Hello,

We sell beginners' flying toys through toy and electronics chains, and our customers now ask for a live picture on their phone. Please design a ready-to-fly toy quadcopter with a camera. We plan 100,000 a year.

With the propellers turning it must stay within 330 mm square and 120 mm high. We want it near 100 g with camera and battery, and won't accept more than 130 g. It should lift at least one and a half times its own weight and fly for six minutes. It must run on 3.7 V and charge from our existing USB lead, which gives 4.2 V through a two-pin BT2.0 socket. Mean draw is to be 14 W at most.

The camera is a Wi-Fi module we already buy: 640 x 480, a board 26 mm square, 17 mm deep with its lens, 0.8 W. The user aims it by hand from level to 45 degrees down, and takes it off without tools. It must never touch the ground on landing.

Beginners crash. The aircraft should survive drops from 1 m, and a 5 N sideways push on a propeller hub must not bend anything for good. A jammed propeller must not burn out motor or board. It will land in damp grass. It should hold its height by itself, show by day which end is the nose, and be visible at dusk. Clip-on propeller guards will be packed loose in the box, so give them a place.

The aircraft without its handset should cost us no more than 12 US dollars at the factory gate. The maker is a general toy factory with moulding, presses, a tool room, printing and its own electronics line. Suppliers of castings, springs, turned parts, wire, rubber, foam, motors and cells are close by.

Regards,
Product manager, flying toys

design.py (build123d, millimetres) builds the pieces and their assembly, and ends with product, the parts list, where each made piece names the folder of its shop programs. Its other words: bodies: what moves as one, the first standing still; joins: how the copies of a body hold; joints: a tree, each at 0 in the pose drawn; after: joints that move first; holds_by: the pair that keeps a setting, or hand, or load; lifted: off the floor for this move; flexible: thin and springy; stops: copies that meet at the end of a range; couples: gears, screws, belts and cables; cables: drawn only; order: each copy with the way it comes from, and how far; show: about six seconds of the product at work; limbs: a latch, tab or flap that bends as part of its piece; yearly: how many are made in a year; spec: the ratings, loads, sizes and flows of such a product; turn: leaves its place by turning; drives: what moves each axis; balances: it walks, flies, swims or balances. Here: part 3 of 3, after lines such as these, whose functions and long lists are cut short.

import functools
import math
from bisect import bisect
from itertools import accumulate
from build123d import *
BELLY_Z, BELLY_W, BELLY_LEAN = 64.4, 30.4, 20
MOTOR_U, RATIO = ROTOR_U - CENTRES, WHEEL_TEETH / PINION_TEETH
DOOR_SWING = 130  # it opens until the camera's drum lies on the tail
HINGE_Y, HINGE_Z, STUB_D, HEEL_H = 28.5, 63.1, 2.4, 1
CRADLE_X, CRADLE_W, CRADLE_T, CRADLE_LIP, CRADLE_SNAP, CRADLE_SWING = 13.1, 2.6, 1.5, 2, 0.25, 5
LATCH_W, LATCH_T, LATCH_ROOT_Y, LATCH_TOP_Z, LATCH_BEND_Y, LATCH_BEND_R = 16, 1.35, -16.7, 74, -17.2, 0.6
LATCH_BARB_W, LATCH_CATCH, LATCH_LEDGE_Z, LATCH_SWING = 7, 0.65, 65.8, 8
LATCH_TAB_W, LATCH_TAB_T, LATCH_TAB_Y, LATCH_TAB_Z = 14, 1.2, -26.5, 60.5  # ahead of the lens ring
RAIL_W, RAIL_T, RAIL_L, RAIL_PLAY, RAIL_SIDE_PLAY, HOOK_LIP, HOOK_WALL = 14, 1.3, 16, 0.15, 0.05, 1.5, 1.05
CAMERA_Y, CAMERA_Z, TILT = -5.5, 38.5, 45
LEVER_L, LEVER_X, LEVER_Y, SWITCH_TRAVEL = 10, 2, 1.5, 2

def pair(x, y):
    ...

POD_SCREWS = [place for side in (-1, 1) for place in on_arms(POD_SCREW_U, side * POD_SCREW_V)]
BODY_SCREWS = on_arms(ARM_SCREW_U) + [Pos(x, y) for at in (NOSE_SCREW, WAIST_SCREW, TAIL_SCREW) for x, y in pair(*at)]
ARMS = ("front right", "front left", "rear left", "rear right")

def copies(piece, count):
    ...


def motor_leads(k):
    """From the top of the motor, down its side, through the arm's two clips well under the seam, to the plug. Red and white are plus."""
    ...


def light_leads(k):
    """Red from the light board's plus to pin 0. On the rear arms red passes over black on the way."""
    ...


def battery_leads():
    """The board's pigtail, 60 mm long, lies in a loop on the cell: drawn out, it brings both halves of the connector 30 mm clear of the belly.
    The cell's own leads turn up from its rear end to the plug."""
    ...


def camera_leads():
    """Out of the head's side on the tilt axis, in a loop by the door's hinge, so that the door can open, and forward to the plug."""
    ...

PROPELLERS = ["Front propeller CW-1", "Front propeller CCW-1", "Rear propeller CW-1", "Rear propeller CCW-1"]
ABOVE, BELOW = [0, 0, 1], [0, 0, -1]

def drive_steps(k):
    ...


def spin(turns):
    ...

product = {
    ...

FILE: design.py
    "limbs": [{
        "name": "latch", "of": "Battery door-1", "box": [[-LATCH_W / 2 - 0.5, LATCH_TAB_Y - 1, LATCH_TAB_Z - 1], [LATCH_W / 2 + 0.5, LATCH_BEND_Y, LATCH_TOP_Z]],
        "at": [0, LATCH_BEND_Y - LATCH_BEND_R - LATCH_T / 2, LATCH_TOP_Z], "axis": [1, 0, 0], "range": [0, LATCH_SWING],
    }, *({
        "name": f"{name} cradle", "of": "Lower shell-1", "box": [[x - CRADLE_W, y - 2 * STUB_D, HINGE_Z - 2 * STUB_D], [x + CRADLE_W, y + 2 * STUB_D, BELLY_Z - 0.1]],
        "at": [x, y - (STUB_D + CRADLE_T) / 2, BELLY_Z], "axis": [-1, 0, 0], "range": [0, CRADLE_SWING],
    } for name, (x, y) in zip(("left", "right"), pair(CRADLE_X, HINGE_Y)))],
    "stops": [
        {"joint": "door", "at": 0, "between": ["Battery door-1", "Lower shell-1"]},
        {"joint": "door", "at": DOOR_SWING, "between": ["Camera bracket-1", "Lower shell-1"]},
        {"joint": "camera tilt", "at": 0, "between": ["Camera front-1", "Camera bracket-1"]},
        {"joint": "camera tilt", "at": TILT, "between": ["Camera back-1", "Camera bracket-1"]},
    ],
    "couples": [{"follows": f"{arm} motor", "drive": f"{arm} rotor", "ratio": -RATIO, "between": [f"Pinion-{k + 1}", f"Main gear-{k + 1}"]} for k, arm in enumerate(ARMS)],
    # The hover asks 0.29 N of each, at 4100 rpm and 3.5 mN m.
    "drives": [{"joint": f"{arm} rotor", "by": [f"Motor can-{k + 1}", f"Motor shaft-{k + 1}"], "rated": 0.0044, "peak": 0.0064, "speed": 5600 * 6} for k, arm in enumerate(ARMS)],
    "balances": True,  # it flies
    # VBAT: the cell behind its protection board, 3.7 V, 3 A in the hover and 8.3 A at most, by its plug and the red and black pigtail to J1.
    # +3V0: regulator U5, fed through the slide switch, 3.0 V, 40 mA, for controller, gyro, barometer and radio.
    # Motors: 2 A each from VBAT, switched by Q1 to Q4; a pair of leads in each arm to J2 to J5, plus on pin 0 of each.
    # The board can't reverse them: seen on the shaft, the front right and rear left motors are the CW kind, the other two the CCW kind.
    # A blocked motor draws 5.4 A: its resettable fuse (F1 to F4: holds 2 A, trips from 4 A) opens within about three seconds.
    # R1 to R4, 20 milliohms, show the controller each motor's mean current. At twice what a turning motor takes at that throttle, for half a second, it cuts all four.
    # Lights: 10 mA each from VBAT, switched by Q5; a pair of leads in each arm to J6 to J9.
    # Camera: 0.25 A from VBAT behind the switch, and one serial line; three leads to J10.
    # The switch carries only regulator and camera, 0.3 A; the current of motors and lights passes it by.
    # Gyro, barometer and radio sit on the flight board. There is no stop button: with the switch off, pull-downs hold all gates low.
    "cables": [*(lead for k in range(4) for lead in motor_leads(k) + light_leads(k)), *battery_leads(), *camera_leads()],
    "order": [
        {"put": ["Lower shell-1"]},
        *[step for k in range(4) for step in drive_steps(k)],
        {"group": "board", "steps": [
            {"put": ["Flight board-1"]},
            {"put": copies("Motor socket", 4) + copies("Light socket", 4), "from": ABOVE, "travel": 5},
            {"put": ["Camera socket-1"], "from": BELOW, "travel": 5},
            {"put": ["Switch body-1", "Switch lever-1"], "from": BELOW, "travel": 5},
            {"put": ["Aerial-1"], "from": ABOVE, "travel": 10},
            # The soldered board is varnished here, except on barometer, switch, sockets and fuses
            {"put": ["Barometer ring-1"], "from": ABOVE, "travel": 10},
            {"put": ["Barometer foam-1"], "from": ABOVE, "travel": 10},
        ]},
        {"put": ["@board"], "from": ABOVE, "travel": 20},
        {"put": copies("Board screw", 4), "from": ABOVE, "travel": 10},
        {"put": copies("Motor plug", 4) + copies("Light plug", 4), "from": ABOVE, "travel": 10},
        {"put": ["Upper shell-1"], "from": ABOVE, "travel": 40},
        {"put": copies("Shell screw", len(POD_SCREWS + BODY_SCREWS)), "from": BELOW, "travel": 25},
        {"put": PROPELLERS, "from": ABOVE, "travel": 20},
        {"put": copies("Propeller screw", 4), "from": ABOVE, "travel": 12},
        {"put": ["Cell pad-1"], "from": BELOW, "travel": 15},
        {"group": "connector", "steps": [{"put": ["Battery socket-1"]}, {"put": ["Battery plug-1"], "from": [0, 1, 0], "travel": 8}]},
        {"group": "cell", "steps": [{"put": ["Battery-1"]}, {"put": ["@connector"], "from": ABOVE, "travel": 5}]},
        {"put": ["@cell"], "from": BELOW, "travel": 15},
        # The door is held wide open while its stubs snap into the cradles, then swung shut
        {"put": ["Battery door-1"], "turn": {"at": [0, HINGE_Y, HINGE_Z], "axis": [1, 0, 0], "angle": 120}, "path": [[0, CRADLE_LIP + STUB_D / 2 + 0.2, 0], [0, 0, -10]]},
        {"group": "camera", "steps": [
            {"put": ["Camera bracket-1"]},
            {"put": ["Friction ring-1"], "from": [1, 0, 0], "travel": 6},
            {"put": ["Drum cap-1"], "from": [-1, 0, 0], "travel": 6},
            {"group": "camera front", "steps": [{"put": ["Camera front-1"]}, {"put": ["Camera module-1", "Camera lens-1", "Strain relief-1"], "from": [0, 1, 0], "travel": 25}]},
            {"put": ["@camera front"], "from": [0, -1, 0], "travel": 20},
            {"put": ["Camera back-1"], "from": [0, 1, 0], "travel": 25},
            {"put": copies("Camera screw", 2), "from": [0, 1, 0], "travel": 22},
        ]},
        {"put": ["@camera"], "path": [[0, RAIL_L, 0], [0, 0, -15]]},
        {"put": ["Camera plug-1"], "from": BELOW, "travel": 15},
        {"put": copies("Leg", 4), "from": BELOW, "travel": 12},
    ],
    "show": [
        {"move": {"switch": SWITCH_TRAVEL}, "seconds": 0.4},
        {"light": True, "seconds": 0.3},
        {"move": spin(1), "seconds": 1.2},
        {"move": {**spin(5), "camera tilt": TILT}, "seconds": 2, "steady": True},
        {"move": {**spin(9), "camera tilt": 0}, "seconds": 2, "steady": True},
    ],
    "spec": {"grams": 101, "volts": 3.7, "watts": 14, "run_hours": 0.1, "size": [None, None, 113]},
}
